Our drug-discovery laboratory needs a research arm on a wheeled base that carries flasks and plates between instruments and opens their doors.
Our own engineers will develop it further, so they want an open, accessible machine.

1. Supply two machines a year.
2. Pick up, carry and set down 1 kg, including flasks and microplates gripped across their 85.5 mm width.
3. Place that load, held level, at any height from 750 to 1,300 mm and up to 650 mm ahead of the base's front edge.
4. Open instrument doors by 10 mm bar handles, with a pull of up to 60 N.
5. Keep the base within 700 mm long. With the arm folded, stay within 550 mm wide over everything that hangs on the machine. Data leads trailing behind during development don't count.
6. Weigh no more than 65 kg, the limit of our lifting trolley.
7. Travel forward at 0.9 m/s or more on level floors, and turn without shunting.
8. Run for 1.5 hours between charges.
9. Never tip, either when placing the load as in item 3 or in an emergency stop from full speed.
10. Have an emergency stop on the machine. The arm must stay up when power is cut, restart only by a deliberate act, and let us free a trapped person without drive power.
11. See obstacles ahead, and find labware that stands a few millimetres out of place.
12. Take tools with the ISO 9409-1-50-4-M6 interface.
13. Let us change any joint's electronics without dismantling the arm or letting it sink.
14. Work indoors at 15 to 30 °C, dry, with no wash-down.

The maker will be a special-machine builder with the usual metalworking, plastics and electronics assembly. Its suppliers offer casting, moulding, forging, extrusion, printing, welding, gear cutting, circuit boards and catalogue components.

# The design

**What the bench asks of the arm**

The hardest places are the lowest and highest ones, 650 mm ahead of the base. The load hangs 263 mm beyond the wrist, and the base's front edge lies 233 mm ahead of the column's foot.

I allow 305 mm from shoulder to elbow and 285 mm from elbow to wrist. My mass estimates are 4.2 kg for the shoulder, 2.7 elbow, 2.6 forearm, 1.8 wrist and 1.9 hand. With the arm level and straight, the shoulder holds (4.2×0.09 + 2.7×0.305 + 2.6×0.475 + 1.8×0.59 + 1.9×0.72 + 1×0.853)×9.81 = 56 N m. This is the load case that sizes the shoulder.

**A column that folds**

A fixed mast on the same foot, with its shoulder at 1,060 mm, reaches only √(590² − 310²) + 263 − 233 = 532 mm ahead of the base at the 750 mm level. A vertical lift does better, at 590 + 263 − 233 = 620 mm, but still falls short. Its tall mast also stays upright during travel.

I choose two links, 375 and 385 mm long, on a foot axis 300 mm above the floor. With the upper link leaning 20° forward, the reach is 677 mm at the 750 mm level and 690 mm at 1,300 mm. With the foot at 60° and the knee at −150°, the shoulder comes down to about 490 mm.

The links lie on opposite sides of the centre line, so they can fold past each other. A 300 N gas spring helps the knee. Its longest lever is 82 mm, which gives 25 N m. Past −115° it pushes the other way, with up to 17 N m at its nominal force, and the knee drive must carry that.

**A narrow base that must not fall over**

Two driven wheels at the rear and two casters in front let the machine turn about the middle of its axle. Driven wheels amidships with a pair of casters at each end would make six floor contacts, and need suspension to keep the driven pair loaded.

The casters touch the floor 148 mm ahead of the foot when they trail, and the axle is 274 mm behind it. With the load at full bench reach and the column leaning 20°, I estimate the mass centre at 78 mm ahead of the foot. Some other poses would tip the machine, so the joint limits are coupled. The controller adds up the links and the load and keeps the mass centre between 108 mm ahead of the foot and 234 mm behind it. Door pulls and travel above 0.2 m/s need it 60 to 150 mm behind the foot, and fast reversing 60 to 100 mm.

Four 12.8 V, 9 Ah lithium iron phosphate batteries sit low in the frame. They store 4×12.8×9 = 461 Wh. An average draw of 200 W for 1.5 hours takes 300 Wh. Lead-acid batteries of the same size store a nominal 432 Wh, but give only about 65% of it at this rate: 280 Wh, or 1.4 hours. They would weigh 10.4 kg instead of 5.2, and weight, low down, helps to keep the machine upright. Four steel blocks of 1.3 kg each, between the two beams under the foot, make up the difference.

**Seven joints from one pattern**

Planetary gears with 5 arcminutes of play would let the load move 1.2 mm at 853 mm from the shoulder. I use strain wave reducers with crossed roller bearings, each with a frameless motor, a spring-applied brake and a drive board behind it. At 70% efficiency:

- Foot and knee: 1.23 N m × 160 gives 137 N m. At bench reach the foot holds about 76 N m, and the next smaller set gives only 67. The worst poses allowed need an estimated 111 N m at the foot and 130 at the knee, still to be tested.
- Shoulder: 0.6 × 160 gives 67 N m, rated at 60, against 56 needed.
- Roll and elbow: 0.38 × 100 gives 27 N m, rated at 24, against about 23 needed.
- Wrist and tool roll: rated at 8 and 4 N m, well within the 27 N m that the same motor gives. The wrist needs about 5.

Knee, shoulder, roll and elbow have only 4 to 7% in hand, on estimated masses. That isn't proof: the arm's parts must be weighed and these sums redone before release, with a larger motor, and a larger reducer if its own rating is the limit, wherever one falls short.

The smallest brake, 0.7 N m, holds 70 N m through a 100:1 reducer. The knee's holds 1.3 × 160 = 208 N m, against 130 needed. Each rotor runs in two 6801 bearings. An optical code wheel reads the rotor, and a magnet on a thin tube through the hollow shaft reports the output angle.

From foot to elbow, a lug meets a rubber pad 2.5° past the controller's limit. The two light wrist axes use a sleeved 4 mm pin.

**Links, frame and covers for two machines a year**

No mould or casting pattern pays its way at this volume. The links are channels milled from 6061-T6, with 4.5 mm side walls and screwed covers. In the lower link the side walls alone see about 229,000 / 15,000 = 15 MPa at the foot drive's peak torque. The cover's screw holes take 2.5 mm of the wall's 4.5, but even five times that stress there, 75 MPa, is below the alloy's fatigue strength of about 97 MPa. Strength is therefore not the limit. An open channel lets in the cutter, and in the lower link and forearm the joint as well.

The base frame is laser-cut 6061 plate, mostly 8 mm thick, screwed edge to face. A welded frame would need machining afterwards to bring the foot and axles true. Decks and battery tray are bent from 2 mm 5052. The white covers of foot, arm and hand are printed in PA12, which allows sunken screw wells and domed shapes without tools.

**A hand that holds without current**

Parallel links 90 mm long swing 32° and open the fingers 2×90×sin 32° = 95 mm. A worm gearmotor gives 1.7 N m. Driving the fingers directly, it would press with 9 N a jaw, and 1 kg would need a friction coefficient of 0.52. An 18-tooth pinion on a nine-tooth sector of a 44-tooth wheel raises the torque to 4.2 N m. That is 23 N a jaw before losses, and I count on 19, which needs a friction coefficient of only 0.26. The worm locks itself. Without power it would hold a trapped finger too, so the motor's shaft comes out through its cover with a 20 mm knob. A cross groove in each fingertip holds a door's bar by its form.

A force sensor sits between palm and tool flange, and a stereo camera looks toward the fingertips. A laser scanner looks ahead in a plane about 215 mm above the floor. Lower obstacles escape it, so a depth camera in the front plate's window, 126 mm above the floor, looks ahead and down by 20°.

**Power, stop and cables**

At 48 V the currents stay moderate, with a 16 A main breaker. Either of two stop buttons opens a two-channel relay and two contactors. Motors and brakes lose their supply, so the brakes close. A separate blue button resets the relay. Another, under the deck, lifts the brakes while it is held, and the arm then sinks slowly.

Power and bus cables run mostly outside from joint to joint, with loops at the joints and a coil round the upper arm for its ±150° of roll. Only the power cable passes through the two column links. Routing everything inside would hide the cables from the engineers who want to change them. But they can snag, and that stays open: each loop must be run through its joint's full travel, and guarded or tied down wherever it catches.

**Building and servicing it**

Each joint is closed and tested on the bench. The joints' dowels are pressed into the bare links, so no bearing takes that force. The frame comes first, then electrics, decks, foot, column and arm. The forearm goes on with wrist and hand already fitted. A joint slides into its link from behind and is screwed from the front.

To change a board, the cap comes off, on most joints after an outer cover. The motor's three phase wires have to be unsoldered from the board. Brake and bearing plate have their own screws, so the joint stays braked.

**Check against the brief**

The longer links asked for under 3, the selector and cable guide under 10 and the two sensors under 11 aren't in the model that follows yet. They hold up its release.

1. Two a year: met; no part that we make needs a mould.
2. Load and grip: 95 mm opening met; holding 1 kg to be tested on wet glass.
3. Reach: missed on a deep shelf at 1,300 mm, otherwise met: 677 mm at the worst height, or 666 mm with the fingers open round a microplate, both with the hand level. The hand reaches about 50 mm below its grip, so it must tilt by about 24° to set a microplate down on a deep shelf. At 1,300 mm the grip then reaches only about 620 mm, even with the column leaning further forward. The links must be lengthened, and the torques and balance worked out again.
4. Door pull: to be tested. The design value is 67 N, with the arm drawn in.
5. Size: met. The base is 657 mm long over the upper stop button, and the width is about 480 mm over cable loops and turned casters.
6. Mass: to be tested. My estimate is 58 kg, above my own budget of 50.5 kg but under 65.
7. Travel: met with the arm drawn in; 820°/s on 140 mm wheels is 1.0 m/s. Fast reversing is restricted.
8. Running time: met by estimate, to be tested. It uses 300 of a nominal 461 Wh, of which I count on 85%: 390 Wh, or 1.9 hours. The batteries are of a kind made for use four in series, whose protection bears 32 A for 10 seconds, twice the main breaker's rating. Their charger ends at 55 V, because the shunt regulator cuts in at 56 V.
9. Tipping: placing the load is met by estimate, to be confirmed on scales. The emergency stop is to be tested.
10. Stop, holding and restart: met. One stop button sits at deck height, 200 mm above the floor, where a person must stoop to it. The second stands at about 800 mm, on a post at the rear. The column folds past it with only 5 mm to spare beside its cable loops, and the controller keeps forearm and hand out of the post's space. Loose loops can shift by more than 5 mm, so they need a guide there, which isn't in the model yet. Release: missed at the joints, where the button lifts all the brakes together and someone must hold the arm up as it sinks. A selector must make the release button free any one joint, or both wheels, whichever holds the person; how to keep the arm from tipping the machine as that joint sinks is still to be worked out. At the fingers, the knob turns the worm by hand. If the motor runs at 5,000 rpm for 7 at the output, its gearing is about 700:1, and opening the jaws by 5 mm, or 1.6° of swing, takes 700×44/18×1.6/360 = 8 turns; how quickly that goes has to be tested.
11. Seeing obstacles: missed close ahead, as told below; otherwise to be tested, with the scanner for tall ones and the depth camera for those lower than its plane. The camera measures from 280 mm on, so it sees the floor from √(280² − 126²) = 250 mm ahead, in a strip 530 mm wide there, against the machine's 480. A low thing put down nearer than that while the machine stands stays unseen, and so does an open drawer or bench top close ahead, above the scanner's plane. For release the base needs two more sensors, one for the floor at its front edge and one that looks up. Finding labware: to be tested.
12. Tool interface: met, once hand and force sensor are taken off. The flange has four M6 threads on a 50 mm circle, a 31.5 mm centring bore and a 6 mm pin.
13. Changing electronics: to be tested at the arm's roll joint, where only 55 mm are free behind the cap; met at the others.
14. Environment: dry indoor use met; joint temperatures at 30 °C to be tested.

The weak spots are the short reach onto high, deep shelves, the narrow base with its coupled limits, the small torque margins from knee to elbow, and the exposed cables.

design.py (build123d, millimetres) builds the pieces and their assembly, and ends with product, the parts list, where each made piece names the folder of its shop programs. Part 1 of 5:

FILE: design.py
"""Laboratory mobile manipulator: a two-wheel base, a folding column, a five-axis arm and a two-finger hand."""

import math
from collections import defaultdict, namedtuple

from build123d import *


FRONT, REAR, NEAR, FAR, DOWN, UP = (-1, 0, 0), (1, 0, 0), (0, -1, 0), (0, 1, 0), (0, 0, -1), (0, 0, 1)

# ---------------------------------------------------------------- screws and fits
Thread = namedtuple("Thread", "pitch clear head key sink_d")
METRIC = {
    2.5: Thread(0.45, 2.9, 4.5, 2, 5.2),
    3: Thread(0.5, 3.4, 5.5, 2.5, 6.2),
    4: Thread(0.7, 4.5, 7, 3, 7.8),
    5: Thread(0.8, 5.5, 8.5, 4, 9.5),
    6: Thread(1, 6.6, 10, 5, 11),
    8: Thread(1.25, 9, 13, 6, 14),
}
LEAD = 0.5  # lead-in chamfer of pilots and seats
PILOT_PLAY = 0.04
PIN_GRIP, PIN_PLAY = 0.02, 0.03  # reamed under and over a dowel's size
SHELL = 2.5  # wall of the printed covers
ALLOY, BRIGHT, WHITE, BLACK, RED = "aluminium 6061-T6", "aluminium", "#f1f0ee plastic", "#17171a plastic", "#c81e28 plastic"

# ---------------------------------------------------------------- skeleton
FOOT_Z, LOWER_L, UPPER_L, ARM_L, FOREARM_L = 300, 375, 385, 305, 285
ARM_Y, HAND_Y = -80, -65  # the roll axes lie beside the centre line
POSE = {"A1": 26, "A2": -29, "A3": -38, "A4": 0, "A5": -85, "A6": -92, "A7": 0}  # from straight
LIMITS = {"A1": (0, 80), "A2": (-150, 0), "A3": (-110, 110), "A4": (-150, 150), "A5": (-120, 120), "A6": (-110, 110), "A7": (-170, 170)}
OVERTRAVEL = 2.5  # degrees from the controller's limit to the end stop

# ---------------------------------------------------------------- joint modules, inside
# Each is drawn along z from the reducer's rear face: the output toward +z, the motor toward -z.
Motor = namedtuple("Motor", "d bore shaft_d body_d collar_d brake_d lead_r torque brake_torque stator_grams rotor_grams brake_grams")
MOTOR_76 = Motor(76, 50, 38, 82, 94, 56, 31.5, 1.23, 1.3, 410, 100, 190)
MOTOR_60 = Motor(60, 38, 30, 74, 74, 48, 23.5, 0.6, 0.7, 250, 60, 140)
MOTOR_50 = Motor(50, 32, 25, 74, 74, 48, 23.5, 0.38, 0.7, 170, 45, 140)
Size = namedtuple("Size", "number flange_d flange_t nose_d face ring_d ring_t pilot_d mount_pcd mounts mount_m mount_l out_pcd outs out_m out_l web ratio grams motor")
SIZE_25 = Size(25, 104, 10, 84, 46, 63, 15, 72, 96, 10, 5, 25, 42, 8, 8, 20, 8, 160, 1100, MOTOR_76)
SIZE_20 = Size(20, 93, 10, 70, 38, 52, 13, 60, 82, 8, 5, 25, 32, 8, 6, 16, 8, 160, 640, MOTOR_60)
SIZE_17 = Size(17, 79, 10, 61, 37, 44, 12, 50, 71, 8, 4, 25, 27, 6, 5, 16, 8, 100, 460, MOTOR_50)
SIZE_14 = Size(14, 73, 7, 56, 34, 38, 11, 42, 65, 8, 3, 20, 23, 6, 4, 12, 6, 100, 320, MOTOR_50)
SEAT_WALL, SEAT_SINK, SEAM = 13.5, 5.5, 1  # the link's wall in front of the reducer, its counterbores, the running gap
RING_PROUD, RING_PILOT = 3, 2
CLOCK_D, CLOCK_L, FLANGE_PIN_L, OUTPUT_PIN_IN = 4, 10, 18, 5  # the dowels that fix each axis's zero: pressed into the links, they slide into the reducer
# End stops. A1 to A5: a lug in an arc slot, with a hard rubber pad at each end. The light A6 and A7: a sleeved pin.
Stop = namedtuple("Stop", "height lug_w lug_l pad_l")
LUGS = {SIZE_25: Stop(15, 6, 16, 16), SIZE_20: Stop(10, 8, 16, 16), SIZE_17: Stop(8, 8, 10, 8)}
LUG_PLAY, SLOT_CORNER = 0.5, 3
STOP_PIN_D, STOP_PIN_L, STOP_PROUD, BUFFER_WALL, BUFFER_L, STOP_PLAY = 4, 18, 5, 1, 4.5, 0.4
BEARING_BORE, BEARING_D, BEARING_W, BEARING_FIT, JOURNAL_D = 12, 21, 5, 0.02, 12.01  # 6801, on k6 journals
WAVE_SPRING_H = 0.5  # as fitted
SEAL_D, SEAL_W, O_RING_CORD, O_RING_DEPTH = 18, 3, 1.5, 1.15
PILOT_Z, SEAL_Z, FRONT_BEARING_Z, REAR_BEARING_Z = -4.5, -8.5, -14, -38.5
HOUSING_FLANGE_Z, WAIST_Z, HOUSING_Z, WAIST_WALLS = -8, -31, -41, 6
STATOR_Z, STATOR_L, ROTOR_Z, ROTOR_L = -15, 22, -17.5, 17
PLATE_Z, BRAKE_Z, SHAFT_END_Z, MAGNET_Z, BOARD_Z, CAP_FLOOR_Z, CAP_Z = -47, -61, -65, -68.5, -71, -83, -86
CAP_WALL, CAP_FLANGE_T, SCALLOP_D, SCALLOP_ARC = 2, 4, 11, 62
STUB_D, SHAFT_BORE, SHAFT_TIP_Z, SHAFT_FLAT = 11, 7, 11.5, 4.7
WAVE_Z, WAVE_BORE, WAVE_PLAY, WAVE_FLAT, WAVE_FLAT_Z, WAVE_HUB_D, WAVE_SCREW_Z = -3, 10, 0.02, 4.5, 5, 20, 8.7
CODE_HUB_D, CODE_D, CODE_Z, CODE_SCREW_Z, ROTOR_TRACK_R = 18, 26, -67.5, -63.3, 11
TUBE_D, TUBE_BORE, TUBE_SEAT_D, TUBE_SEAT_Z, TUBE_TOP_Z, TUBE_JOURNAL_D, TUBE_BUSH_L = 6.35, 3, 5.5, 13, 21, 5.95, 6
TUBE_HUB_D, CENTRE_BORE, CENTRE_L, CUP_FLOOR_T, MAGNET_D, MAGNET_L, MAGNET_SEAT_D = 14, 10, 8, 2, 4, 3, 4.1
BOARD_D, BOARD_T, BOARD_PCD, BOARD_HOLE_D, SPACER_L = 59, 1.6, 42, 2.7, 10
WIRE_HOLE_D, MOTOR_WIRES = 1.6, [(x, -20.7) for x in (-13.5, -4.75, 4)]
INLET_PINS, INLET_PIN_D, INLET_PEG, INLET_PEG_D = [(10.3, -4.2 - 3 * k) for k in range(3)], 1.02, (14.62, -7.2), 3  # Micro-Fit 3.0
LEAD_ANGLE, LEAD_HOLE_D, LEAD_BORE, LEAD_SPREAD, PHASE_D = 120, 8.1, 6, 1.7, 2.3  # the way of the motor's leads, over its end turns
SOCKET_R, BUS_ANGLES, POWER_ANGLE, BUS_D, POWER_D, PLUG_L, DUO_D, DUO_PITCH = 17, (-45, 0), 58, 8, 12, 34, 19, 9

# Each axis: its module, the output face from the joint's centre, the way it looks, the way its middle socket lies,
# and 1 if a positive move turns the output right-handed about that way. Rated torques stay within
# the motor's torque times the ratio at 70% efficiency, and peaks within the reducers' repeated peak.
Drive = namedtuple("Drive", "size face out clock hand rated peak speed")
AXES = {
    "A1": Drive(SIZE_25, (0, -46, 0), NEAR, UP, -1, 137, 229, 45),
    "A2": Drive(SIZE_25, (0, 22, 0), FAR, UP, 1, 137, 229, 60),
    "A3": Drive(SIZE_20, (0, 20, 0), FAR, UP, -1, 60, 113, 90),
    "A4": Drive(SIZE_17, (0, 0, 215), UP, NEAR, 1, 24, 70, 90),
    "A5": Drive(SIZE_17, (0, 5, 0), FAR, (1, 0, -1), 1, 24, 70, 90),
    "A6": Drive(SIZE_14, (0, -17, 0), NEAR, REAR, -1, 8, 36, 120),
    "A7": Drive(SIZE_14, (0, 0, 62), UP, FAR, 1, 4, 28, 120),
}

# ---------------------------------------------------------------- base; its plates share the datum on the floor under the foot
PLATE_T, SHEET_T, BEND_R = 8, 2, 2
FRAME_LOW, FRAME_TOP = 30, 201
DECK_Z, DECK_FRONT, DECK_REAR, DECK_HALF, DECK_LIP, DECK_KERB, DECK_GAP, DECK_HOLE_D = FRAME_TOP + SHEET_T, -233, 207, 207, 12, 14, 1, 214
NOSE_X, BAY_FRONT_X, BAY_REAR_X, TAIL_X = -211, -76, 188, 346  # inner faces of the four cross plates
NOSE_HALF, NOSE_WING_Z, KEEL_HALF, KEEL_Z = 162, 84, 86, 26
BULKHEAD_HALF, WING_HALF, WING_Z = 158, 198, 128
SPINE_Y, SPINE_T, MOUNT_HALF, MOUNT_T = 43, 10, 104, 12
RAIL_W, RAIL_H, FRONT_RAIL_Y, REAR_RAIL_Y = 16, 28, 132, 148
TRAY_HALF, TRAY_LIP_Z = 205, 52
BATTERY_W, BATTERY_L, BATTERY_H, BATTERIES = 65, 151, 94, 4
BATTERY_X, BATTERY_Y = [BAY_REAR_X - (BATTERIES - k - 0.5) * BATTERY_W for k in range(BATTERIES)], SHEET_T - TRAY_HALF + BATTERY_L / 2
TERMINAL_X, TERMINAL_Y, TERMINAL_H, BOOT_H, BOOT_GRIP = 22, -66, 6, 22, 0.02
CHARGE_PLUG_W, CHARGE_PLUG_T, CHARGE_PLUG_L = 36, 17, 46
CLAMP_Y, CLAMP_W, CLAMP_T = -171, 18, 10
FOAM_L, FOAM_W, FOAM_T, FOAM_LOW, FOAM_HIGH = 120, 16, 6, 42, 104
CASTER_X, CASTER_Y, CASTER_Z, CASTER_TRAIL, CASTER_D, CASTER_W, CASTER_PITCH, CASTER_PLATE_Y = -172, 165, 88, 24, 70, 24, 46, 105
AXLE_X, WHEEL_D, WHEEL_W, WHEEL_Y, RIM_D, RIM_WEB = 274, 140, 36, 194, 108, 6
AXLE_D, KEY_W, KEY_TOP, HUB_D, HUB_FLANGE_D, HUB_PCD = 14, 5, 9.3, 22, 38, 30
MOTOR_PLATE_Y, GEARMOTOR_D, GEARMOTOR_L, GEARMOTOR_PILOT, GEARMOTOR_PCD = 168, 62, 158, 40, 52
SHELF_Z, SHELF_T, SHELF_HALF, SHELF_WINDOW, WINDOW_R = 160, 4, 187, ((214, 254), (-44, 56)), 10
LID_Z, LID_T, LID_FRONT, LID_REAR, LID_HALF, LID_LIP, LID_BEND_R, TAIL_HALF, TAIL_LOW = 265, 3, 222, 362, 190, 16, 3, 172, 60
GLAND_D, GLAND_PITCH, GLAND_Y, GLAND_Z = 12, 1.5, -50, 200  # M12 x 1.5
POST_W, POST_X, POST_Y = 15, 236, 178
STOP_X, STOP_Y, STOP_HOLE_D, STOP_PANEL_D, STOP_PANEL_T = -158, -173, 46, 22.5, 4
# The post of the upper stop button stands clear of lid, router and folding column; the motion controller keeps forearm and hand out of its space
STOP_POST_X, STOP_POST_Y, STOP_POST_Z, UPPER_STOP = (364, 384), (161, 181), (158, 776), (403, 180)
FLOOR_CAMERA_X, FLOOR_CAMERA_Z, FLOOR_CAMERA_TILT, FLOOR_WEB_T = -203, 135, 20, 4
BALLAST_X, BALLAST_L, BALLAST_W, BALLAST_H, BALLAST_SCREW_Y = (-49, 59, 110, 161), 50, 72, 46, 25  # between the spines, on both sides of the inertial sensor
BUTTON_D, BUTTON_PLATE_T, BUTTON_REACH, BUTTON_PITCH, RESET_Z, RELEASE_X, RELEASE_Z = 12, 3, 17, 14, 209, 22, 162
SCANNER_X, SCANNER_W, SCANNER_D, SCANNER_LOW, SCANNER_TOP = -183, 56, 52, 172, 221
HOOD_BACK, HOOD_HALF, HOOD_ROOF_HALF, HOOD_Z = -135, 68, 46, 228

# The axes' limits are coupled. The motion controller adds up links and payload from the output encoders, and runs no path that takes
# the mass centre out of BALANCE_X. Inside it, A1 holds 111 N m at most and A2 130, gas spring included. Only inside STEADY_X does the
# robot pull a door (67 N) or drive faster than CREEP, and only inside BACKING_X does it back faster, so that a stop on the brakes
# can't throw it over its axle. Within FREE_KNEE, by A1, the arm may take any pose with its rated load that keeps clear of the upper stop button's post
TIP_MARGIN, STEADY_X, CREEP = 40, (60, 150), 200
BACKING_X = (STEADY_X[0], 100)
BALANCE_X = (CASTER_X + CASTER_TRAIL + TIP_MARGIN, AXLE_X - TIP_MARGIN)
FREE_KNEE = {0: (-35, 0), 10: (-65, 0), 20: (-150, 0), 30: (-150, -20), 40: (-150, -40), 50: (-150, -60), 60: (-150, -80), 70: (-150, -95), 80: (-150, -105)}

# ---------------------------------------------------------------- foot and column
FLANGE_D, FLANGE_SPIGOT_D, FLANGE_T = 226, 212, 10
FOOT_PLATE_Z, FOOT_PLATE_HALF, FOOT_PLATE_Y = 234, 70, (-80, 95)
FOOT_HALF, FOOT_R, FOOT_SHOULDER_Z, FOOT_BACK_Y, FOOT_COVER_Y = 68, 60, 305, 72, 120
FLUTE_W, FLUTE_DEPTH, FLUTE_Z = 16, 12, 246
LINK_WALL, LINK_FLOOR, NECK_R, POCKET_R, COVER_EDGE_R = 4.5, 2.5, 10.5, 11, 4  # the neck's radius
COVER_GRIP, COVER_RIM = 5, 7.5
LOWER_W, LOWER_Y, LOWER_COVER_T, LOWER_FOOT_D, LOWER_KNEE_D = 68, (-95, -39), 10, 106, 113
UPPER_W, UPPER_Y, UPPER_COVER_T, UPPER_KNEE_D, UPPER_TOP_D = 80, (57, 108), 10, 106, 100
CABLE_HOLE_D, LOWER_HOLES, UPPER_HOLES = 22, ((12, 84), (0, 304)), ((12, 84), (0, 298))
SPRING_Y, SPRING_LOW, SPRING_TOP, LUG_D, LOWER_LUG_Y, UPPER_LUG_Y = -22, (-75, 16), (-66, 49), 18, (-39, -28), (0.5, 13)
SPRING_D, SPRING_SHUT, SPRING_STROKE, ROD_D, ROD_L = 20, 280, 140, 8, 220  # the knee takes it from 285 to 411 between its eyes
EYE_D, EYE_W, EYE_BORE, EYE_L = 18, 10, 10, 20
SPRING_SLEEVE_D, SPRING_SLEEVE_BORE = 15, 6.2

# ---------------------------------------------------------------- arm
SHOULDER_W, SHOULDER_R, SHOULDER_TOP, SHOULDER_BAND_Y, SHOULDER_TUBE_D = 106, 40, 57, (-52, -30), 100
TONGUE_W, TONGUE_T, TONGUE_Z, RIB_W = 76, 7, 155, 7
SLEEVE_D, SLEEVE_Y = 106, 22
ROLL_MOUNT_D, ROLL_MOUNT_Z = 86, 112
ARM_W, ARM_CORNER, ARM_COVER_Z, ARM_NECK_D, STRAP_W = 110, 12, (58, 158, 201), 102, 18
ARM_SEAM_Y, ARM_LID_SCREW_X, ARM_LID_SCREW_Z, ARM_LID_SCREW_LEAN, ARM_LID_GRIP = -38, 49, 145, 25, 3.5
ROLL_HUB_D = 96
ELBOW_W, ELBOW_R, ELBOW_Y, ELBOW_LID_Y, ELBOW_NOSE_D, ELBOW_END_WALL, ELBOW_SCREW = 108, 8, (-115, -40), (-137, -22), 86, 7, 45
HATCH_L, HATCH_T, HATCH_PLAY, HATCH_TAB_L, HATCH_TAB_W = ELBOW_W - 2 * ELBOW_R, 5, 0.1, 50, 5
FOREARM_W, FOREARM_Y, FOREARM_COVER_T, WRIST_BOSS_D = 100, (5, 52), 8, 84
WRIST_RING_D, WRIST_PLATE_Y, WRIST_PLATE_W, WRIST_PLATE_LOW = 78, 38, 96, -22
WRIST_SLEEVE_D, WRIST_SLEEVE_Z, WRIST_NECK_D = 100, (-52, -12, 70), 81
WRIST_SCREW_X, WRIST_SCREW_Z, WRIST_RIB_W, WELL_LIP = 44.5, (-8, 42), 9, 1.5

# ---------------------------------------------------------------- hand, along z from the wrist's axis
TOOL_Z, TOOL_D, TOOL_PCD, TOOL_PILOT_D, TOOL_PIN_D = 80, 63, 50, 31.5, 6  # ISO 9409-1-50-4-M6
TOOL_LIP_D, TOOL_LIP_Z, TOOL_WEB = 94, 74, 7
SENSOR_D, PALM_Z, SENSOR_PCD, SENSOR_SPIGOT_L = 74, 100, 62, 5
PALM_X, PALM_HALF, PALM_T, CHEEK_IN, MOTOR_CHEEK, OUTER_CHEEK, CHEEK_Z = (-42, 42), 44, 10, 14, 20, 22, 154
GEAR_MODULE, GEAR_TEETH, GEAR_BACKLASH, GEAR_T, GEAR_SCREW_R, GEAR_KEY_W, GEAR_KEY_TOP = 1, 31, 0.08, 5.8, 9.5, 2, 5
PINION_TEETH, SECTOR_CUT, SECTOR_LAG, SECTOR_HUB_D = 18, 9, 2.5, 29  # with the fingers shut, the middle of the sector's nine teeth lags the mesh by 2.5
SECTOR_TEETH = 2 * GEAR_TEETH - PINION_TEETH
KNUCKLE_Y, KNUCKLE_Z, KNUCKLE_D, GUIDE_SPAN = GEAR_MODULE * GEAR_TEETH / 2, 138, 8, 22
FINGER_L, FINGER_T, FINGER_W, FINGER_HUB_D, GUIDE_W, FINGER_PIN_D, SIDE_PLAY = 90, 16, 13, 26, 9, 4, 0.2
TIP_W, TIP_L, TIP_FACE, TIP_FORK_Z, PAD_T, PAD_L, FINGER_SWING = 28, 55, 13.5, 10, 2, 14, 32  # they open 95, for a microplate of 85.5
TIP_BACK, TIP_HEEL, GROOVE_W, GROOVE_R = GUIDE_SPAN + 5, 8, 12, 8
GROOVE_Z = TIP_L - PAD_L - GROOVE_W / 2
DRIVER_T, DRIVER_Y, DRIVER_Z = 15, (-33, -3), (111, 131)
WORM_BOX_T, WORM_BOX_W, WORM_BOX_Z, WORM_CAN_D, WORM_CAN_Z = 25, 32, (112, 155), 25, 186
KNOB_D, KNOB_H, KNOB_Z, KNOB_SHAFT_D = 20, 12, 193, 3
POD_X, POD_Z, POD_REAR, POD_FRONT, POD_FACE_T, CAMERA_W, CAMERA_T = 72, (104, 150), (48, 50), (58, 68), 3, 42, 23
POD_REAR_X, POD_TILT, POD_FLOOR_T = 79, 15, 4  # the camera looks in toward the fingertips
USB_Z, USB_W, USB_T, USB_L, USB_PLUG_W, USB_PLUG_T, USB_PLUG_Z = -13, 12.2, 1.8, 5, 18, 9, (-33, -9)  # USB 3 Micro-B


# ---------------------------------------------------------------- patterns: lists of seats whose z looks out of the face
def pattern(out, level, spots=((0, 0),)):
    """Seats on a face square to an axis, at that level; spots hold the other two of x, y, z."""
    axis = [abs(v) for v in out].index(1)
    return [Plane((*spot[:axis], level, *spot[axis:]), z_dir=out).location for spot in spots]


def polar(radius, angle):
    return radius * math.cos(math.radians(angle)), radius * math.sin(math.radians(angle))


def ring(pcd, count, start=0):
    return [polar(pcd / 2, start + 360 * k / count) for k in range(count)]


def grid(firsts, seconds):
    return [(a, b) for a in firsts for b in seconds]


def pair(offset):
    return -offset, offset


def moved(frame, seats):
    return [frame * seat for seat in seats]


def raised(seats, height):
    return [seat * Pos(0, 0, height) for seat in seats]


def facing(seats, depth=0):
    """The same seats from the other side, on a face that lies deeper by depth."""
    return [seat * Location((0, 0, -depth), (180, 0, 0)) for seat in seats]


def at_y(y):
    """Sketches in x and z; an extrusion runs toward -y."""
    return Plane.XZ.offset(-y)


def at_z(z):
    return Plane.XY.offset(z)


def module_place(axis, centre=(0, 0, 0)):
    """Where an axis's module lies in a link that has the joint's centre there."""
    drive = AXES[axis]
    return Pos(centre) * Plane(drive.face, x_dir=drive.clock, z_dir=drive.out).location * Pos(0, 0, -drive.size.face)


def seam_level(axis):
    """The front of the wall that carries an axis's module, along its y or z."""
    size = AXES[axis].size
    return sum(AXES[axis].face) - sum(AXES[axis].out) * (size.face - size.flange_t - SEAT_WALL)


def mount_seats(size):
    return pattern(UP, size.flange_t + SEAT_WALL, ring(size.mount_pcd, size.mounts))


def keeper_seats(size):
    return pattern(UP, size.flange_t, ring(size.mount_pcd, 2, 180 / size.mounts))


def output_seats(size):
    return pattern(UP, size.face, ring(size.out_pcd, size.outs))


def flange_pin(size):
    return pattern(UP, size.flange_t, [polar(size.mount_pcd / 2, -180 / size.mounts)])


def output_pin(size):
    return pattern(UP, size.face, [polar(size.ring_d / 2 - 4.5, 180 / size.outs)])


def stop_radius(size):
    return size.nose_d / 2 + 0.5 + (LUGS[size].lug_w / 2 if size in LUGS else STOP_PIN_D / 2 + BUFFER_WALL)


def slot_radius(size):
    return stop_radius(size) + LUGS[size].lug_w / 2 + LUG_PLAY


def stop_seat(size):
    return pattern(UP, size.flange_t + SEAT_WALL, [polar(stop_radius(size), 180 / size.mounts)])


def stop_arc(size, length):
    return math.degrees(length / stop_radius(size))


def slot_ends(axis):
    """The angles between which the stop's slot runs in the link on an axis's output."""
    drive, (low, high) = AXES[axis], LIMITS[axis]
    size, lug = drive.size, LUGS.get(drive.size)
    spare = OVERTRAVEL + (stop_arc(size, lug.lug_l / 2 + lug.pad_l) if lug else 0)
    return sorted(180 / size.mounts - drive.hand * angle for angle in (low - spare, high + spare))


def register_d(motor):
    return max(motor.d, 60)


def cap_seats(motor):
    """On the cap's flange where it has one, else on its back."""
    return pattern(DOWN, PLATE_Z - CAP_FLANGE_T if motor.collar_d > motor.body_d else CAP_Z, ring(motor.collar_d - 6.5, 4, 45))


def plate_seats(motor):
    """These screws and the brake's keep a joint braked while its cap and board are off."""
    return pattern(DOWN, PLATE_Z, ring(motor.collar_d - 8, 2))


def at_level(seats, z):
    return [Pos(0, 0, z - seat.position.Z) * seat for seat in seats]


def rim_screws(width, sides, drums):
    """(x, z, way outward) of a cover's screws: along both sides, and at angles on (z, diameter, angles) drums."""
    inset = LINK_WALL / 2
    spots = [(side * (width / 2 - inset), z, 90 - 90 * side) for z in sides for side in (-1, 1)]
    return spots + [(polar(d / 2 - inset, a)[0], z + polar(d / 2 - inset, a)[1], a) for z, d, angles in drums for a in angles]


BOARD_SEATS = pattern(DOWN, BOARD_Z - BOARD_T, ring(BOARD_PCD, 3, 60))
BRAKE_SEATS = pattern(DOWN, BRAKE_Z, ring(BOARD_PCD, 2, 30))
BUS_SEATS = pattern(DOWN, CAP_Z, [polar(SOCKET_R, angle) for angle in BUS_ANGLES])
POWER_SEAT = pattern(DOWN, CAP_Z, [polar(SOCKET_R, POWER_ANGLE)])
WAVE_SCREW = pattern(REAR, WAVE_HUB_D / 2, [(0, WAVE_SCREW_Z)])
CODE_SCREW = pattern(REAR, CODE_HUB_D / 2, [(0, CODE_SCREW_Z)])

RAIL_LOW = FRAME_TOP - RAIL_H
RAIL_SCREW_Z, SPINE_SCREW_Z = (RAIL_LOW + 7, FRAME_TOP - 7), (50, 170)
BULKHEAD_X = (BAY_FRONT_X - PLATE_T / 2, BAY_REAR_X + PLATE_T / 2)
CASTER_MID = CASTER_Z + PLATE_T / 2
NOSE_CASTER_Y, BAY_CASTER_Y, MOTOR_FRONT_Z, MOTOR_REAR_Z = (116, 154), (116, 176), (45, 100), (75, 145)
FRONT_RAIL_X, REAR_RAIL_X, SHELF_SCREW_X, MOUNT_SCREW_X, TRAY_SCREW_X, TRAY_SCREW_Y = (-188, -113), (25, 170), (265, 315), (-55, 0, 55), (-49, 57, 161), 140
NOSE_DECK_Y, BULKHEAD_DECK_Y, MOUNT_DECK_X, REAR_DECK_Y, TAIL_LID_Y = 71, 114, 88, 84, (-160, 0, 160)
STOP_SCREW_X, TERMINAL_SCREW_X, FUSE_SCREW_X = (-173, -143), (45, 135), (-58, -12)

NOSE_SCREWS = pattern(FRONT, NOSE_X - PLATE_T, grid(pair(FRONT_RAIL_Y), RAIL_SCREW_Z) + [(s * y, CASTER_MID) for s, y in grid((-1, 1), NOSE_CASTER_Y)])
SCANNER_SCREWS = pattern(FRONT, NOSE_X - PLATE_T, grid(pair(18), [186]))
BAY_FRONT_SCREWS = pattern(FRONT, BAY_FRONT_X - PLATE_T, grid(pair(SPINE_Y), SPINE_SCREW_Z) + grid(pair(REAR_RAIL_Y), RAIL_SCREW_Z))
BAY_NOSE_SCREWS = pattern(REAR, BAY_FRONT_X, grid(pair(FRONT_RAIL_Y), RAIL_SCREW_Z) + [(s * y, CASTER_MID) for s, y in grid((-1, 1), BAY_CASTER_Y)])
BAY_REAR_SCREWS = pattern(REAR, BAY_REAR_X + PLATE_T, grid(pair(SPINE_Y), SPINE_SCREW_Z) + grid(pair(REAR_RAIL_Y), RAIL_SCREW_Z))
BAY_MOTOR_SCREWS = pattern(FRONT, BAY_REAR_X, grid(pair(MOTOR_PLATE_Y), MOTOR_FRONT_Z))
TAIL_SCREWS = pattern(REAR, TAIL_X + PLATE_T, grid(pair(MOTOR_PLATE_Y), MOTOR_REAR_Z))
GLAND_SEAT = pattern(REAR, TAIL_X + PLATE_T, [(GLAND_Y, GLAND_Z)])
STOP_POST_SCREWS = pattern(FRONT, TAIL_X, grid([168], (175, 210, 245)))
STOP_PANEL_SCREWS = pattern(UP, STOP_POST_Z[1] + STOP_PANEL_T, grid([374], (166, 176)))
STOP_POST_TIES = pattern(REAR, STOP_POST_X[1], grid([171], (320, 620)))
FLOOR_VIEW = Pos(FLOOR_CAMERA_X, 0, FLOOR_CAMERA_Z) * Rot(0, -90 - FLOOR_CAMERA_TILT, 0) * Rot(0, 0, 90)
FLOOR_CAMERA_SCREWS = pattern(FRONT, NOSE_X - PLATE_T, grid(pair(63), (122, 148)))
BALLAST_SCREWS = pattern(DOWN, FRAME_LOW - SHEET_T, grid(BALLAST_X, pair(BALLAST_SCREW_Y)))
MOUNT_SCREWS = pattern(UP, FRAME_TOP, grid(MOUNT_SCREW_X, pair(SPINE_Y)))
TRAY_SCREWS = pattern(DOWN, FRAME_LOW - SHEET_T, grid(BULKHEAD_X, pair(TRAY_SCREW_Y)) + grid(TRAY_SCREW_X, pair(SPINE_Y)))
SHELF_SCREWS = pattern(UP, SHELF_Z + SHELF_T, grid(SHELF_SCREW_X, pair(MOTOR_PLATE_Y)))
POST_SCREWS = pattern(DOWN, SHELF_Z, grid([POST_X], pair(POST_Y)))
LID_SCREWS = pattern(UP, LID_Z + LID_T, grid([POST_X], pair(POST_Y)) + grid([TAIL_X + PLATE_T / 2], TAIL_LID_Y))
CLAMP_SCREWS = pattern(UP, WING_Z + CLAMP_T, grid(BULKHEAD_X, [CLAMP_Y]))
FOAM_X = [x + BATTERY_W / 2 for x in BATTERY_X[::2]]
CLAMP_PADS = [Plane((x, CLAMP_Y, WING_Z), x_dir=REAR, z_dir=DOWN).location for x in FOAM_X]
SPINE_PADS = [Plane((x, -SPINE_Y - SPINE_T / 2, FOAM_LOW), x_dir=REAR, z_dir=NEAR).location for x in FOAM_X]
BULKHEAD_PAD = [Plane((BAY_FRONT_X, BATTERY_Y, FOAM_HIGH), x_dir=FAR, z_dir=REAR).location]
STOP_SCREWS = pattern(DOWN, RAIL_LOW - STOP_PANEL_T, grid(STOP_SCREW_X, [-FRONT_RAIL_Y]))
FRONT_DECK_SCREWS = pattern(UP, DECK_Z, grid(FRONT_RAIL_X, pair(FRONT_RAIL_Y)) + grid([NOSE_X - PLATE_T / 2], pair(NOSE_DECK_Y)) + grid(BULKHEAD_X[:1], pair(BULKHEAD_DECK_Y)))
REAR_DECK_SCREWS = pattern(UP, DECK_Z, grid(REAR_RAIL_X, pair(REAR_RAIL_Y)) + grid([MOUNT_DECK_X, BULKHEAD_X[1]], pair(REAR_DECK_Y)))
BUTTON_SCREWS = pattern(UP, BUTTON_PLATE_T, grid([BUTTON_REACH], pair(BUTTON_PITCH / 2)))
RESET_SEAT = Plane((POST_X - BUTTON_REACH, -POST_Y - POST_W / 2, RESET_Z), x_dir=REAR, z_dir=NEAR).location
RELEASE_SEAT = Plane((RELEASE_X, -REAR_RAIL_Y - RAIL_W / 2, RELEASE_Z), x_dir=UP, z_dir=NEAR).location
HOOD_SCREWS = pattern(DOWN, FRAME_TOP, grid([HOOD_BACK - 10], pair(34)))
FLANGE_SCREWS = pattern(UP, FRAME_TOP + FLANGE_T, grid(pair(83), range(-44, 45, 22)) + grid(pair(44), pair(89)))
FOOT_PLATE_SCREWS = pattern(UP, FOOT_PLATE_Z, grid(pair(56), (-62, 80)))
FLUTE_Y = (-6, 56)
FOOT_SCREWS = pattern(UP, FLUTE_Z, grid(pair(FOOT_HALF - FLUTE_DEPTH / 2), FLUTE_Y))
FOOT_DOWELS = pattern(UP, FOOT_PLATE_Z, grid(pair(48), [25]))
FOOT_COVER_SCREWS = pattern(FAR, FOOT_BACK_Y, [(-45, 244), (45, 244), (0, FOOT_Z + FOOT_R - 4)])
LOWER_RIM = rim_screws(LOWER_W, (120, 252), [(0, LOWER_FOOT_D, (38, 142, 270)), (LOWER_L, LOWER_KNEE_D, (-20, 90, 200))])
UPPER_RIM = rim_screws(UPPER_W, (130, 255), [(0, UPPER_KNEE_D, (20, 160, 270)), (UPPER_L, UPPER_TOP_D, (-15, 90, 195))])
FOREARM_RIM = rim_screws(FOREARM_W, (40, 142, 240), [(0, FOREARM_W, (270,)), (FOREARM_L, FOREARM_W, (90,))])
SHOULDER_SCREWS = pattern(NEAR, SHOULDER_BAND_Y[0], grid(pair(36), [-36]) + grid(pair(46), [42]))
SLEEVE_SCREWS = [Location((0, -1, 0), (0, angle, 0)) * Pos(0, 0, SLEEVE_D / 2) for angle in (112.5, 247.5)]
TONGUE_SCREWS = pattern(FAR, SHOULDER_BAND_Y[1], grid(pair(30), (122, 146)))
TONGUE_DOWELS = pattern(FAR, SHOULDER_BAND_Y[1] - TONGUE_T, grid(pair(31), [134]))
ARM_COVER_SCREWS = pattern(FAR, ARM_Y + ARM_W / 2, grid(pair(18), [95]))
ARM_LID_SCREWS = [Plane((side * ARM_LID_SCREW_X, ARM_SEAM_Y, ARM_LID_SCREW_Z), z_dir=(*polar(1, 90 - side * ARM_LID_SCREW_LEAN), 0)).location for side in (-1, 1)]
ELBOW_CORNERS = grid(pair(ELBOW_SCREW), pair(ELBOW_SCREW))
WRIST_SCREWS = pattern(NEAR, WRIST_PLATE_Y, grid(pair(WRIST_SCREW_X), WRIST_SCREW_Z))
TOOL_SCREWS = pattern(UP, TOOL_Z, ring(TOOL_PCD, 4, 45))
TOOL_PIN = pattern(UP, TOOL_Z, [(TOOL_PCD / 2, 0)])
PALM_SCREWS = pattern(UP, PALM_Z + PALM_T, ring(SENSOR_PCD, 4))
PALM_DOWELS = pattern(UP, PALM_Z, [(0, -20), (0, 15)])  # unevenly spaced, so that the palm fits one way only
DRIVER_SCREWS = pattern(FRONT, -MOTOR_CHEEK - DRIVER_T, grid((DRIVER_Y[0] + 4, DRIVER_Y[1] - 4), [DRIVER_Z[0] + 8]))
WORM_SCREWS = pattern(FRONT, -MOTOR_CHEEK - WORM_BOX_T, grid((KNUCKLE_Y - 11, KNUCKLE_Y + 11), (119, 149)))
KNUCKLE_SCREWS = pattern(REAR, OUTER_CHEEK, grid((-KNUCKLE_Y - 13, -KNUCKLE_Y + 13), [KNUCKLE_Z - 12]))
POD_SCREWS = pattern(UP, PALM_Z + PALM_T, grid([34], pair(36)))
POD_FACE = Pos(POD_X, 0, POD_Z[1]) * Rot(0, -POD_TILT, 0)
POD_FACE_SCREWS = pattern(UP, POD_FACE_T, [(-18, 27), (18, 27), (0, -27)])
CAMERA_SCREWS = pattern(DOWN, -CAMERA_T - POD_FLOOR_T, grid([0], pair(10)))

# Bought boxes: length, width, height, and the seat of the face that is screwed down, whose z looks into the box.
Unit = namedtuple("Unit", "length width height seats")
SHELF_TOP = SHELF_Z + SHELF_T
UNITS = {
    "Computer": Unit(230, 140, 70, pattern(UP, FRAME_LOW, [(57, 127)])),
    "Inertial sensor": Unit(44, 30, 15, pattern(UP, FRAME_LOW, [(0, 0)])),
    "Motion controller": Unit(94, 160, 24, pattern(DOWN, LID_Z, [(292, -102)])),
    "Converter": Unit(94, 160, 24, pattern(DOWN, LID_Z, [(292, 102)])),
    "Wireless router": Unit(150, 58, 28, [Plane((TAIL_X + PLATE_T, 85, 235), x_dir=FAR, z_dir=REAR).location]),
    "Contactor": Unit(44, 44, 58, pattern(UP, SHELF_TOP, [(232, -142), (232, -88)])),
    "Safety relay": Unit(76, 24, 66, pattern(UP, SHELF_TOP, [(302, -90)])),
    "Fuse block": Unit(60, 36, 38, pattern(UP, SHELF_TOP, [(300, -140)])),
    "Shunt regulator": Unit(94, 41, 35, pattern(UP, SHELF_TOP, [(262, 122)])),
    "Breaker": Unit(40, 30, 58, pattern(UP, CASTER_Z + PLATE_T, [(-118, -138)])),
    "Battery plug": Unit(48, 34, 24, pattern(UP, CASTER_Z + PLATE_T, [(-118, -179)])),
    "Floor camera": Unit(90, 25, 25, [FLOOR_VIEW]),
}
SHELF_UNITS = ("Contactor", "Safety relay", "Fuse block", "Shunt regulator")
GRIP_X, GRIP_Y, GRIP_Z = 262, (-37, -20, 28, 46), 208  # they take the pull of the stiff leads off the boards
GRIP_SCREWS = pattern(DOWN, SHELF_Z, grid([GRIP_X], GRIP_Y))
SHELF_BOARDS = [Pos(x, y, SHELF_TOP + SPACER_L) for x, y in ((300, -20), (300, 60))]


def unit_spots(name):
    return grid(pair(UNITS[name].length / 2 - 9), [0])


def unit_screws(name, plate):
    """The seats of the screws that come through a plate of that thickness into a bought box."""
    return [seat * Pos(x, y) * Location((0, 0, -plate), (180, 0, 0)) for seat in UNITS[name].seats for x, y in unit_spots(name)]


# ---------------------------------------------------------------- features, added to the piece that is being built
def turned(profile, seats=(Pos(),), mode=Mode.ADD):
    """A revolve of (diameter, z) points about each seat's z."""
    with BuildSketch(Plane.XZ) as section:
        with BuildLine():
            Polyline([(d / 2, z) for d, z in profile], close=True)
        make_face()
    solid = revolve(section.sketch, Axis.Z, mode=Mode.PRIVATE)
    with Locations(*seats):
        add(solid, mode=mode)


def sleeve(outer, inner, low, high, seats=(Pos(),), mode=Mode.ADD):
    turned([(inner, low), (outer, low), (outer, high), (inner, high)], seats, mode)


def hole(seats, d, depth, lead=0):
    mouth = [(d + 2 * lead, 0), (d, -lead)] if lead else [(d, 0)]
    turned([(0, 0), *mouth, (d, -depth), (0, -depth)], seats, Mode.SUBTRACT)


def tap(seats, m, depth):
    """A blind thread, with the tap drill's run-out under it."""
    core, floor = m - METRIC[m].pitch, depth + 2 * METRIC[m].pitch
    turned([(0, 0), (m, 0), (m, -depth), (core, -depth), (core, -floor), (0, -floor)], seats, Mode.SUBTRACT)


def clear(seats, m, depth):
    hole(seats, METRIC[m].clear, depth)


def counterbore(seats, m, depth, sink):
    size = METRIC[m]
    turned([(0, 0), (size.sink_d, 0), (size.sink_d, -sink), (size.clear, -sink), (size.clear, -depth), (0, -depth)], seats, Mode.SUBTRACT)


def countersink(seats, m, depth):
    hole(seats, METRIC[m].clear, depth, (2.24 * m - METRIC[m].clear) / 2)


def block(xs, ys, zs, mode=Mode.ADD):
    with Locations((min(xs), min(ys), min(zs))):
        Box(abs(xs[1] - xs[0]), abs(ys[1] - ys[0]), abs(zs[1] - zs[0]), align=Align.MIN, mode=mode)


def window(us, vs, radius, mode=Mode.SUBTRACT):
    """A rounded rectangle in the open sketch."""
    with Locations((sum(us) / 2, sum(vs) / 2)):
        RectangleRounded(abs(us[1] - us[0]), abs(vs[1] - vs[0]), radius, mode=mode)


def mirrored(half):
    """A closed outline in the open sketch from its half on the +u side."""
    Polygon(*half, *[(-u, v) for u, v in reversed(half)], align=None)


def sector(inner, outer, start, end, rounded=()):
    """Gives a part of a ring between two angles; its outer corners are round at the angles named."""
    with BuildSketch(mode=Mode.PRIVATE) as outline:
        with BuildLine():
            for radius in (inner, outer):
                ThreePointArc(*[polar(radius, angle) for angle in (start, (start + end) / 2, end)])
            for angle in (start, end):
                Line(polar(inner, angle), polar(outer, angle))
        make_face()
        for angle in rounded:
            fillet(outline.vertices().sort_by_distance(polar(outer, angle))[0], SLOT_CORNER)
    return outline.sketch


def module_seat(axis, depth, centre=(0, 0, 0)):
    """What a link has for the module that it carries: a room, the reducer's H7 pilot, counterbores, a dowel's hole and the end stop."""
    size, place = AXES[axis].size, module_place(axis, centre)
    front, room, pilot = size.flange_t + SEAT_WALL, size.flange_d + 0.6, size.nose_d + PILOT_PLAY
    rear = [(room, size.flange_t), (room, size.flange_t - depth)] if depth else []
    turned([(0, front), (pilot, front), (pilot, size.flange_t + LEAD), (pilot + 2 * LEAD, size.flange_t), *rear, (0, size.flange_t - depth)], [place], Mode.SUBTRACT)
    counterbore(moved(place, mount_seats(size)), size.mount_m, SEAT_WALL, SEAT_SINK)
    hole(moved(place, facing(flange_pin(size))), CLOCK_D - PIN_GRIP, SEAT_WALL)
    if size in LUGS:
        middle, half = 180 / size.mounts, stop_arc(size, LUGS[size].lug_l / 2)
        with BuildSketch(Plane(place).offset(front)) as lug:
            add(sector(stop_radius(size) - LUGS[size].lug_w / 2, stop_radius(size) + LUGS[size].lug_w / 2, middle - half, middle + half))
        extrude(lug.sketch, SEAM + LUGS[size].height, dir=Plane(place).z_dir)
    else:
        hole(moved(place, stop_seat(size)), STOP_PIN_D - PIN_GRIP, SEAT_WALL)


def output_seat(axis, centre=(0, 0, 0), web=None, pin_depth=None):
    """What a link has for the output that it hangs on: a skirt's bore, the ring's pilot, holes for screws and dowel, and the stop's arc slot."""
    size, place, (start, end) = AXES[axis].size, module_place(axis, centre), slot_ends(axis)
    mouth, floor, pilot = size.flange_t + SEAT_WALL + SEAM, size.face - RING_PILOT, size.ring_d + PILOT_PLAY
    turned([(0, mouth), (size.nose_d + 2, mouth), (size.nose_d + 2, floor), (pilot + 2 * LEAD, floor), (pilot, floor + LEAD), (pilot, size.face), (0, size.face)], [place], Mode.SUBTRACT)
    clear(moved(place, facing(output_seats(size))), size.out_m, web or size.web)
    hole(moved(place, facing(output_pin(size))), CLOCK_D - PIN_GRIP, pin_depth or web or size.web)
    with BuildSketch(Plane(place).offset(mouth)) as slot:
        if size in LUGS:
            add(sector(size.nose_d / 2, slot_radius(size), start, end, (start, end)))
        else:
            with BuildLine(mode=Mode.PRIVATE) as way:
                CenterArc((0, 0), stop_radius(size), start, end - start)
            SlotArc(way.edge(), STOP_PIN_D + 2 * BUFFER_WALL + STOP_PLAY)
    extrude(slot.sketch, LUGS[size].height + LUG_PLAY if size in LUGS else STOP_PROUD, dir=Plane(place).z_dir, mode=Mode.SUBTRACT)


# ---------------------------------------------------------------- joint modules: made pieces
def motor_housing(size):
    """Centres on the reducer, and holds lip seal, front bearing and stator in bores of one chucking."""
    motor, pilot, seat = size.motor, size.pilot_d + PILOT_PLAY, BEARING_D + BEARING_FIT
    stator, register = motor.d + PILOT_PLAY, register_d(motor) + PILOT_PLAY
    waist = motor.d + WAIST_WALLS
    outside = [(size.flange_d, 0), (size.flange_d, HOUSING_FLANGE_Z), (waist, HOUSING_FLANGE_Z), (waist, WAIST_Z), (motor.collar_d, WAIST_Z), (motor.collar_d, HOUSING_Z)]
    inside = [(register + 2 * LEAD, HOUSING_Z), (register, HOUSING_Z + LEAD)]
    inside += [(register, HOUSING_Z + 3), (stator + 2 * LEAD, HOUSING_Z + 3), (stator, HOUSING_Z + 3 + LEAD)] if stator < register else []
    inside += [(stator, STATOR_Z), (motor.d - 3, STATOR_Z), (motor.d - 3, FRONT_BEARING_Z), (BEARING_D + 2 * LEAD, FRONT_BEARING_Z), (seat, FRONT_BEARING_Z + LEAD)]
    inside += [(seat, FRONT_BEARING_Z + BEARING_W), (SEAL_D, FRONT_BEARING_Z + BEARING_W), (SEAL_D, PILOT_Z - LEAD), (SEAL_D + 2 * LEAD, PILOT_Z)]
    inside += [(pilot, PILOT_Z), (pilot, -LEAD), (pilot + 2 * LEAD, 0)]
    with BuildPart() as housing:
        turned(outside + inside)
        hole(raised(mount_seats(size), -size.flange_t - SEAT_WALL), size.mount_m, -HOUSING_FLANGE_Z)
        hole(raised(keeper_seats(size), -size.flange_t), 3, -HOUSING_FLANGE_Z)
        tap(at_level(cap_seats(motor) + plate_seats(motor), HOUSING_Z), 2.5, 7)
    return housing.part


def make_motor_housing_25():
    return motor_housing(SIZE_25)


def make_motor_housing_20():
    return motor_housing(SIZE_20)


def make_motor_housing_17():
    return motor_housing(SIZE_17)


def make_motor_housing_14():
    return motor_housing(SIZE_14)


# (diameter, from, to) of both journals
GROUND_SEATS = [(JOURNAL_D, FRONT_BEARING_Z, WAVE_Z), (JOURNAL_D, REAR_BEARING_Z - BEARING_W - LEAD, REAR_BEARING_Z)]


def rotor_shaft(motor):
    """Hollow, with two bearing journals, a seat with a flat for the wave generator, and a flat for brake disc and code wheel."""
    shoulder, collar, seat, wave = BEARING_BORE + 2.5, motor.shaft_d + 3, motor.shaft_d - PILOT_PLAY, WAVE_BORE - WAVE_PLAY
    rotor_end, journal_end = ROTOR_Z - ROTOR_L - LEAD, REAR_BEARING_Z - BEARING_W - LEAD
    front = [(SHAFT_BORE, SHAFT_TIP_Z), (wave - 0.6, SHAFT_TIP_Z), (wave, SHAFT_TIP_Z - 0.3), (wave, WAVE_Z), (JOURNAL_D - 0.4, WAVE_Z), (JOURNAL_D, WAVE_Z - 0.2)]
    middle = [(JOURNAL_D, FRONT_BEARING_Z), (shoulder, FRONT_BEARING_Z), (shoulder, ROTOR_Z + 2), (collar, ROTOR_Z + 2), (collar, ROTOR_Z), (seat, ROTOR_Z)]
    middle += [(seat, rotor_end + LEAD), (seat - 2 * LEAD, rotor_end), (shoulder, rotor_end), (shoulder, REAR_BEARING_Z), (JOURNAL_D, REAR_BEARING_Z)]
    stub = STUB_D - PILOT_PLAY
    rear = [(JOURNAL_D, journal_end + 0.2), (JOURNAL_D - 0.4, journal_end), (stub, journal_end), (stub, SHAFT_END_Z + LEAD), (stub - 2 * LEAD, SHAFT_END_Z), (SHAFT_BORE, SHAFT_END_Z)]
    with BuildPart() as shaft:
        turned(front + middle + rear)
        block((SHAFT_FLAT, STUB_D), pair(STUB_D), (SHAFT_END_Z, PLATE_Z), Mode.SUBTRACT)
        block((WAVE_FLAT, WAVE_BORE), pair(WAVE_BORE), (WAVE_FLAT_Z, SHAFT_TIP_Z), Mode.SUBTRACT)
    return shaft.part


def make_rotor_shaft_76():
    return rotor_shaft(MOTOR_76)


def make_rotor_shaft_60():
    return rotor_shaft(MOTOR_60)


def make_rotor_shaft_50():
    return rotor_shaft(MOTOR_50)


def bearing_plate(motor):
    """Closes the motor on a spigot, seats the rear bearing, and carries brake and board."""
    spigot, floor = register_d(motor), REAR_BEARING_Z - BEARING_W - WAVE_SPRING_H
    with BuildPart() as plate:
        turned([(BEARING_D + 2 * LEAD, REAR_BEARING_Z), (spigot - 2 * LEAD, REAR_BEARING_Z), (spigot, REAR_BEARING_Z - LEAD), (spigot, HOUSING_Z), (motor.collar_d, HOUSING_Z),
                (motor.collar_d, PLATE_Z), (BEARING_D - 4, PLATE_Z), (BEARING_D - 4, floor), (BEARING_D + BEARING_FIT, floor), (BEARING_D + BEARING_FIT, REAR_BEARING_Z - LEAD)])
        clear(at_level(cap_seats(motor), PLATE_Z), 2.5, HOUSING_Z - PLATE_Z)
        counterbore(plate_seats(motor), 2.5, HOUSING_Z - PLATE_Z, 2.8)
        hole(pattern(DOWN, PLATE_Z, ring(BOARD_PCD, 3, 60)) + raised(BRAKE_SEATS, BRAKE_Z - PLATE_Z), 2.5, REAR_BEARING_Z - PLATE_Z)
        hole(pattern(DOWN, PLATE_Z, [polar(motor.lead_r, LEAD_ANGLE)]), LEAD_HOLE_D, REAR_BEARING_Z - PLATE_Z)
    return plate.part

def make_bearing_plate_94():
    return bearing_plate(MOTOR_76)


def make_bearing_plate_74():
    return bearing_plate(MOTOR_60)


def socket_holes():
    """Tapped M8 x 1 and M12 x 1."""
    hole(BUS_SEATS, BUS_D, CAP_FLOOR_Z - CAP_Z)
    hole(POWER_SEAT, POWER_D, CAP_FLOOR_Z - CAP_Z)


def make_joint_cap_82():
    """A cup over brake and board, screwed down by its flange."""
    motor, flange_z = MOTOR_76, PLATE_Z - CAP_FLANGE_T
    room = motor.body_d - 2 * CAP_WALL
    with BuildPart() as cap:
        turned([(0, CAP_Z), (motor.body_d - 2 * LEAD, CAP_Z), (motor.body_d, CAP_Z + LEAD), (motor.body_d, flange_z), (motor.collar_d, flange_z), (motor.collar_d, PLATE_Z),
                (room, PLATE_Z), (room, CAP_FLOOR_Z), (0, CAP_FLOOR_Z)])
        clear(cap_seats(motor), 2.5, CAP_FLANGE_T)
        socket_holes()
    return cap.part


def make_joint_cap_74():
    """A cup over brake and board; between its four screws the wall is milled thin, which gives the leads their way round the board."""
    motor = MOTOR_60
    room = register_d(motor) + 1
    with BuildPart() as cap:
        turned([(0, CAP_Z), (motor.body_d - 2 * LEAD, CAP_Z), (motor.body_d, CAP_Z + LEAD), (motor.body_d, PLATE_Z), (room, PLATE_Z), (room, CAP_FLOOR_Z), (0, CAP_FLOOR_Z)])
        with BuildSketch(at_z(PLATE_Z)):
            with BuildLine(mode=Mode.PRIVATE) as way:
                CenterArc((0, 0), (motor.body_d - SCALLOP_D) / 2 - CAP_WALL, -SCALLOP_ARC / 2, SCALLOP_ARC)
            with PolarLocations(0, 4):
                SlotArc(way.edge(), SCALLOP_D)
        extrude(amount=CAP_FLOOR_Z - PLATE_Z, mode=Mode.SUBTRACT)
        clear(cap_seats(motor), 2.5, PLATE_Z - CAP_Z)
        socket_holes()
    return cap.part


TUBE_JOURNAL_Z = SHAFT_END_Z + TUBE_BUSH_L + 1


def make_output_tube():
    """Carries the output's angle through the rotor shaft to the board; its magnet is sunk in its end, so it draws out with the reducer."""
    seat, journal = TUBE_SEAT_D - PILOT_PLAY, TUBE_JOURNAL_D
    with BuildPart() as tube:
        turned([(TUBE_BORE, TUBE_TOP_Z), (seat - 0.6, TUBE_TOP_Z), (seat, TUBE_TOP_Z - 0.3), (seat, TUBE_SEAT_Z), (TUBE_D, TUBE_SEAT_Z), (TUBE_D, TUBE_JOURNAL_Z + LEAD), (journal, TUBE_JOURNAL_Z),
                (journal, MAGNET_Z + 0.3), (journal - 0.2, MAGNET_Z), (TUBE_BORE, MAGNET_Z)])
        hole(pattern(DOWN, MAGNET_Z), MAGNET_SEAT_D, MAGNET_L)
    return tube.part


def tube_hub(size):
    """Pressed into the centre bore of the reducer's output, which it plugs; the output tube is bonded into it."""
    floor, spigot = cup_sizes(size)[1] - CUP_FLOOR_T, CENTRE_BORE + PIN_GRIP
    with BuildPart() as hub:
        turned([(0, TUBE_SEAT_Z), (TUBE_HUB_D, TUBE_SEAT_Z), (TUBE_HUB_D, floor), (spigot, floor), (spigot, floor + CENTRE_L - LEAD), (spigot - 2 * LEAD, floor + CENTRE_L), (0, floor + CENTRE_L)])
        hole(pattern(DOWN, TUBE_SEAT_Z), TUBE_SEAT_D, TUBE_TOP_Z - TUBE_SEAT_Z + 1)
    return hub.part


def make_long_tube_hub():
    return tube_hub(SIZE_25)


def make_middle_tube_hub():
    return tube_hub(SIZE_20)


def make_short_tube_hub():
    return tube_hub(SIZE_14)


TUBE_HUBS = {SIZE_25: "Long tube hub", SIZE_20: "Middle tube hub", SIZE_17: "Middle tube hub", SIZE_14: "Short tube hub"}


def stop_pad(size):
    """Fills one end of the stop's slot. It is of 90 Shore A, and the slot's wall holds it in under load."""
    with BuildPart() as pad:
        with BuildSketch():
            add(sector(size.nose_d / 2 + 1, slot_radius(size), 0, stop_arc(size, LUGS[size].pad_l), [0]))
        extrude(amount=LUGS[size].height)
    return pad.part


def make_stop_pad_25():
    return stop_pad(SIZE_25)


def make_stop_pad_20():
    return stop_pad(SIZE_20)


def make_stop_pad_17():
    return stop_pad(SIZE_17)


def make_drive_board():
    with BuildPart() as board:
        with BuildSketch():
            Circle(BOARD_D / 2)
            with Locations(*ring(BOARD_PCD, 3, 60)):
                Circle(BOARD_HOLE_D / 2, mode=Mode.SUBTRACT)
            for spots, d in ((MOTOR_WIRES, WIRE_HOLE_D), (INLET_PINS, INLET_PIN_D), ([INLET_PEG], INLET_PEG_D)):
                with Locations(*spots):
                    Circle(d / 2, mode=Mode.SUBTRACT)
        extrude(amount=BOARD_T)
    return board.part


# ---------------------------------------------------------------- joint modules: bought pieces
def cup_sizes(size):
    """The flexspline's pitch diameter (its size in tenths of an inch) and the level of its floor."""
    return round(size.number * 2.54), size.face - size.ring_t


def flange_holes(size):
    clear(raised(mount_seats(size), -SEAT_WALL), size.mount_m, size.flange_t)
    counterbore(keeper_seats(size), 3, size.flange_t, 3.3)
    hole(flange_pin(size), CLOCK_D + PIN_PLAY, size.flange_t, LEAD)


def circular_spline(size):
    pitch_d, _ = cup_sizes(size)
    with BuildPart() as spline:
        turned([(pitch_d + 0.4, -4), (size.pilot_d - 1, -4), (size.pilot_d, -3.5), (size.pilot_d, 0), (size.flange_d, 0), (size.flange_d, 2.5), (pitch_d + 14, 2.5), (pitch_d + 14, 8), (pitch_d + 0.4, 8)])
        sleeve(size.pilot_d + 8.2, size.pilot_d + 3.8, 0, O_RING_DEPTH, mode=Mode.SUBTRACT)
        flange_holes(size)
    return spline.part


def roller_track(size, gap):
    middle, d = size.face - (size.ring_t + RING_PROUD) / 2, size.ring_d + gap
    return [(d, middle - 2.5), (d + 5, middle), (d, middle + 2.5)]


def roller_outer_ring(size):
    pitch_d, floor = cup_sizes(size)
    top, bore = size.face - RING_PROUD, size.ring_d + 0.2
    with BuildPart() as outer:
        turned([(pitch_d + 14, 2.5), (size.flange_d, 2.5), (size.flange_d, size.flange_t), (size.nose_d, size.flange_t), (size.nose_d, top - 1), (size.nose_d - 2, top), (bore, top),
                *roller_track(size, 0.2)[::-1], (bore, floor + 0.5), (pitch_d + 6, floor + 0.5), (pitch_d + 6, 8), (pitch_d + 14, 8)])
        flange_holes(size)
    return outer.part


def roller_inner_ring(size):
    _, floor = cup_sizes(size)
    with BuildPart() as inner:
        turned([(0, floor), (size.ring_d, floor), *roller_track(size, 0), (size.ring_d, size.face - LEAD), (size.ring_d - 2 * LEAD, size.face), (0, size.face)])
        hole(output_seats(size), size.out_m, size.ring_t - 1)
        hole(output_pin(size), CLOCK_D + PIN_PLAY, OUTPUT_PIN_IN + 1, LEAD)
        hole(pattern(UP, size.face), CENTRE_BORE, size.ring_t)
    return inner.part


def flexspline(size):
    pitch_d, floor = cup_sizes(size)
    with BuildPart() as cup:
        turned([(pitch_d - 1.2, WAVE_Z), (pitch_d, WAVE_Z), (pitch_d, floor), (CENTRE_BORE + 0.2, floor), (CENTRE_BORE + 0.2, floor - CUP_FLOOR_T), (pitch_d - 1.2, floor - CUP_FLOOR_T)])
    return cup.part


def wave_generator(size):
    """Comes apart from the rest of its reducer, with an H7 bore and a thread for a set screw."""
    cam = cup_sizes(size)[0] - 1.4
    with BuildPart() as wave:
        turned([(WAVE_BORE, WAVE_Z), (cam, WAVE_Z), (cam, 5.5), (cam - 1, 6), (cam - 12, 6), (cam - 12, 3), (WAVE_HUB_D, 3), (WAVE_HUB_D, SHAFT_TIP_Z), (WAVE_BORE, SHAFT_TIP_Z)])
        hole(WAVE_SCREW, 4, WAVE_HUB_D / 2)
    return wave.part


def o_ring(size):
    with BuildPart() as seal:
        Torus((size.pilot_d + 4 + O_RING_CORD) / 2, O_RING_CORD / 2)
    return seal.part


def stator(motor):
    """The lamination stack between its two rings of end turns."""
    top, low = STATOR_Z, STATOR_Z - STATOR_L
    with BuildPart() as stack:
        turned([(motor.bore + 2, top), (motor.d, top), (motor.d, low + 4), (motor.d - 2, low + 4), (motor.d - 2, low), (motor.bore + 2, low), (motor.bore + 2, low + 4),
                (motor.bore, low + 4), (motor.bore, top - 4), (motor.bore + 2, top - 4)])
    return stack.part


def plain_ring(outer, inner, low, high):
    with BuildPart() as piece:
        sleeve(outer, inner, low, high)
    return piece.part


def rotor(motor):
    return plain_ring(motor.bore - 1, motor.shaft_d, ROTOR_Z - ROTOR_L, ROTOR_Z)
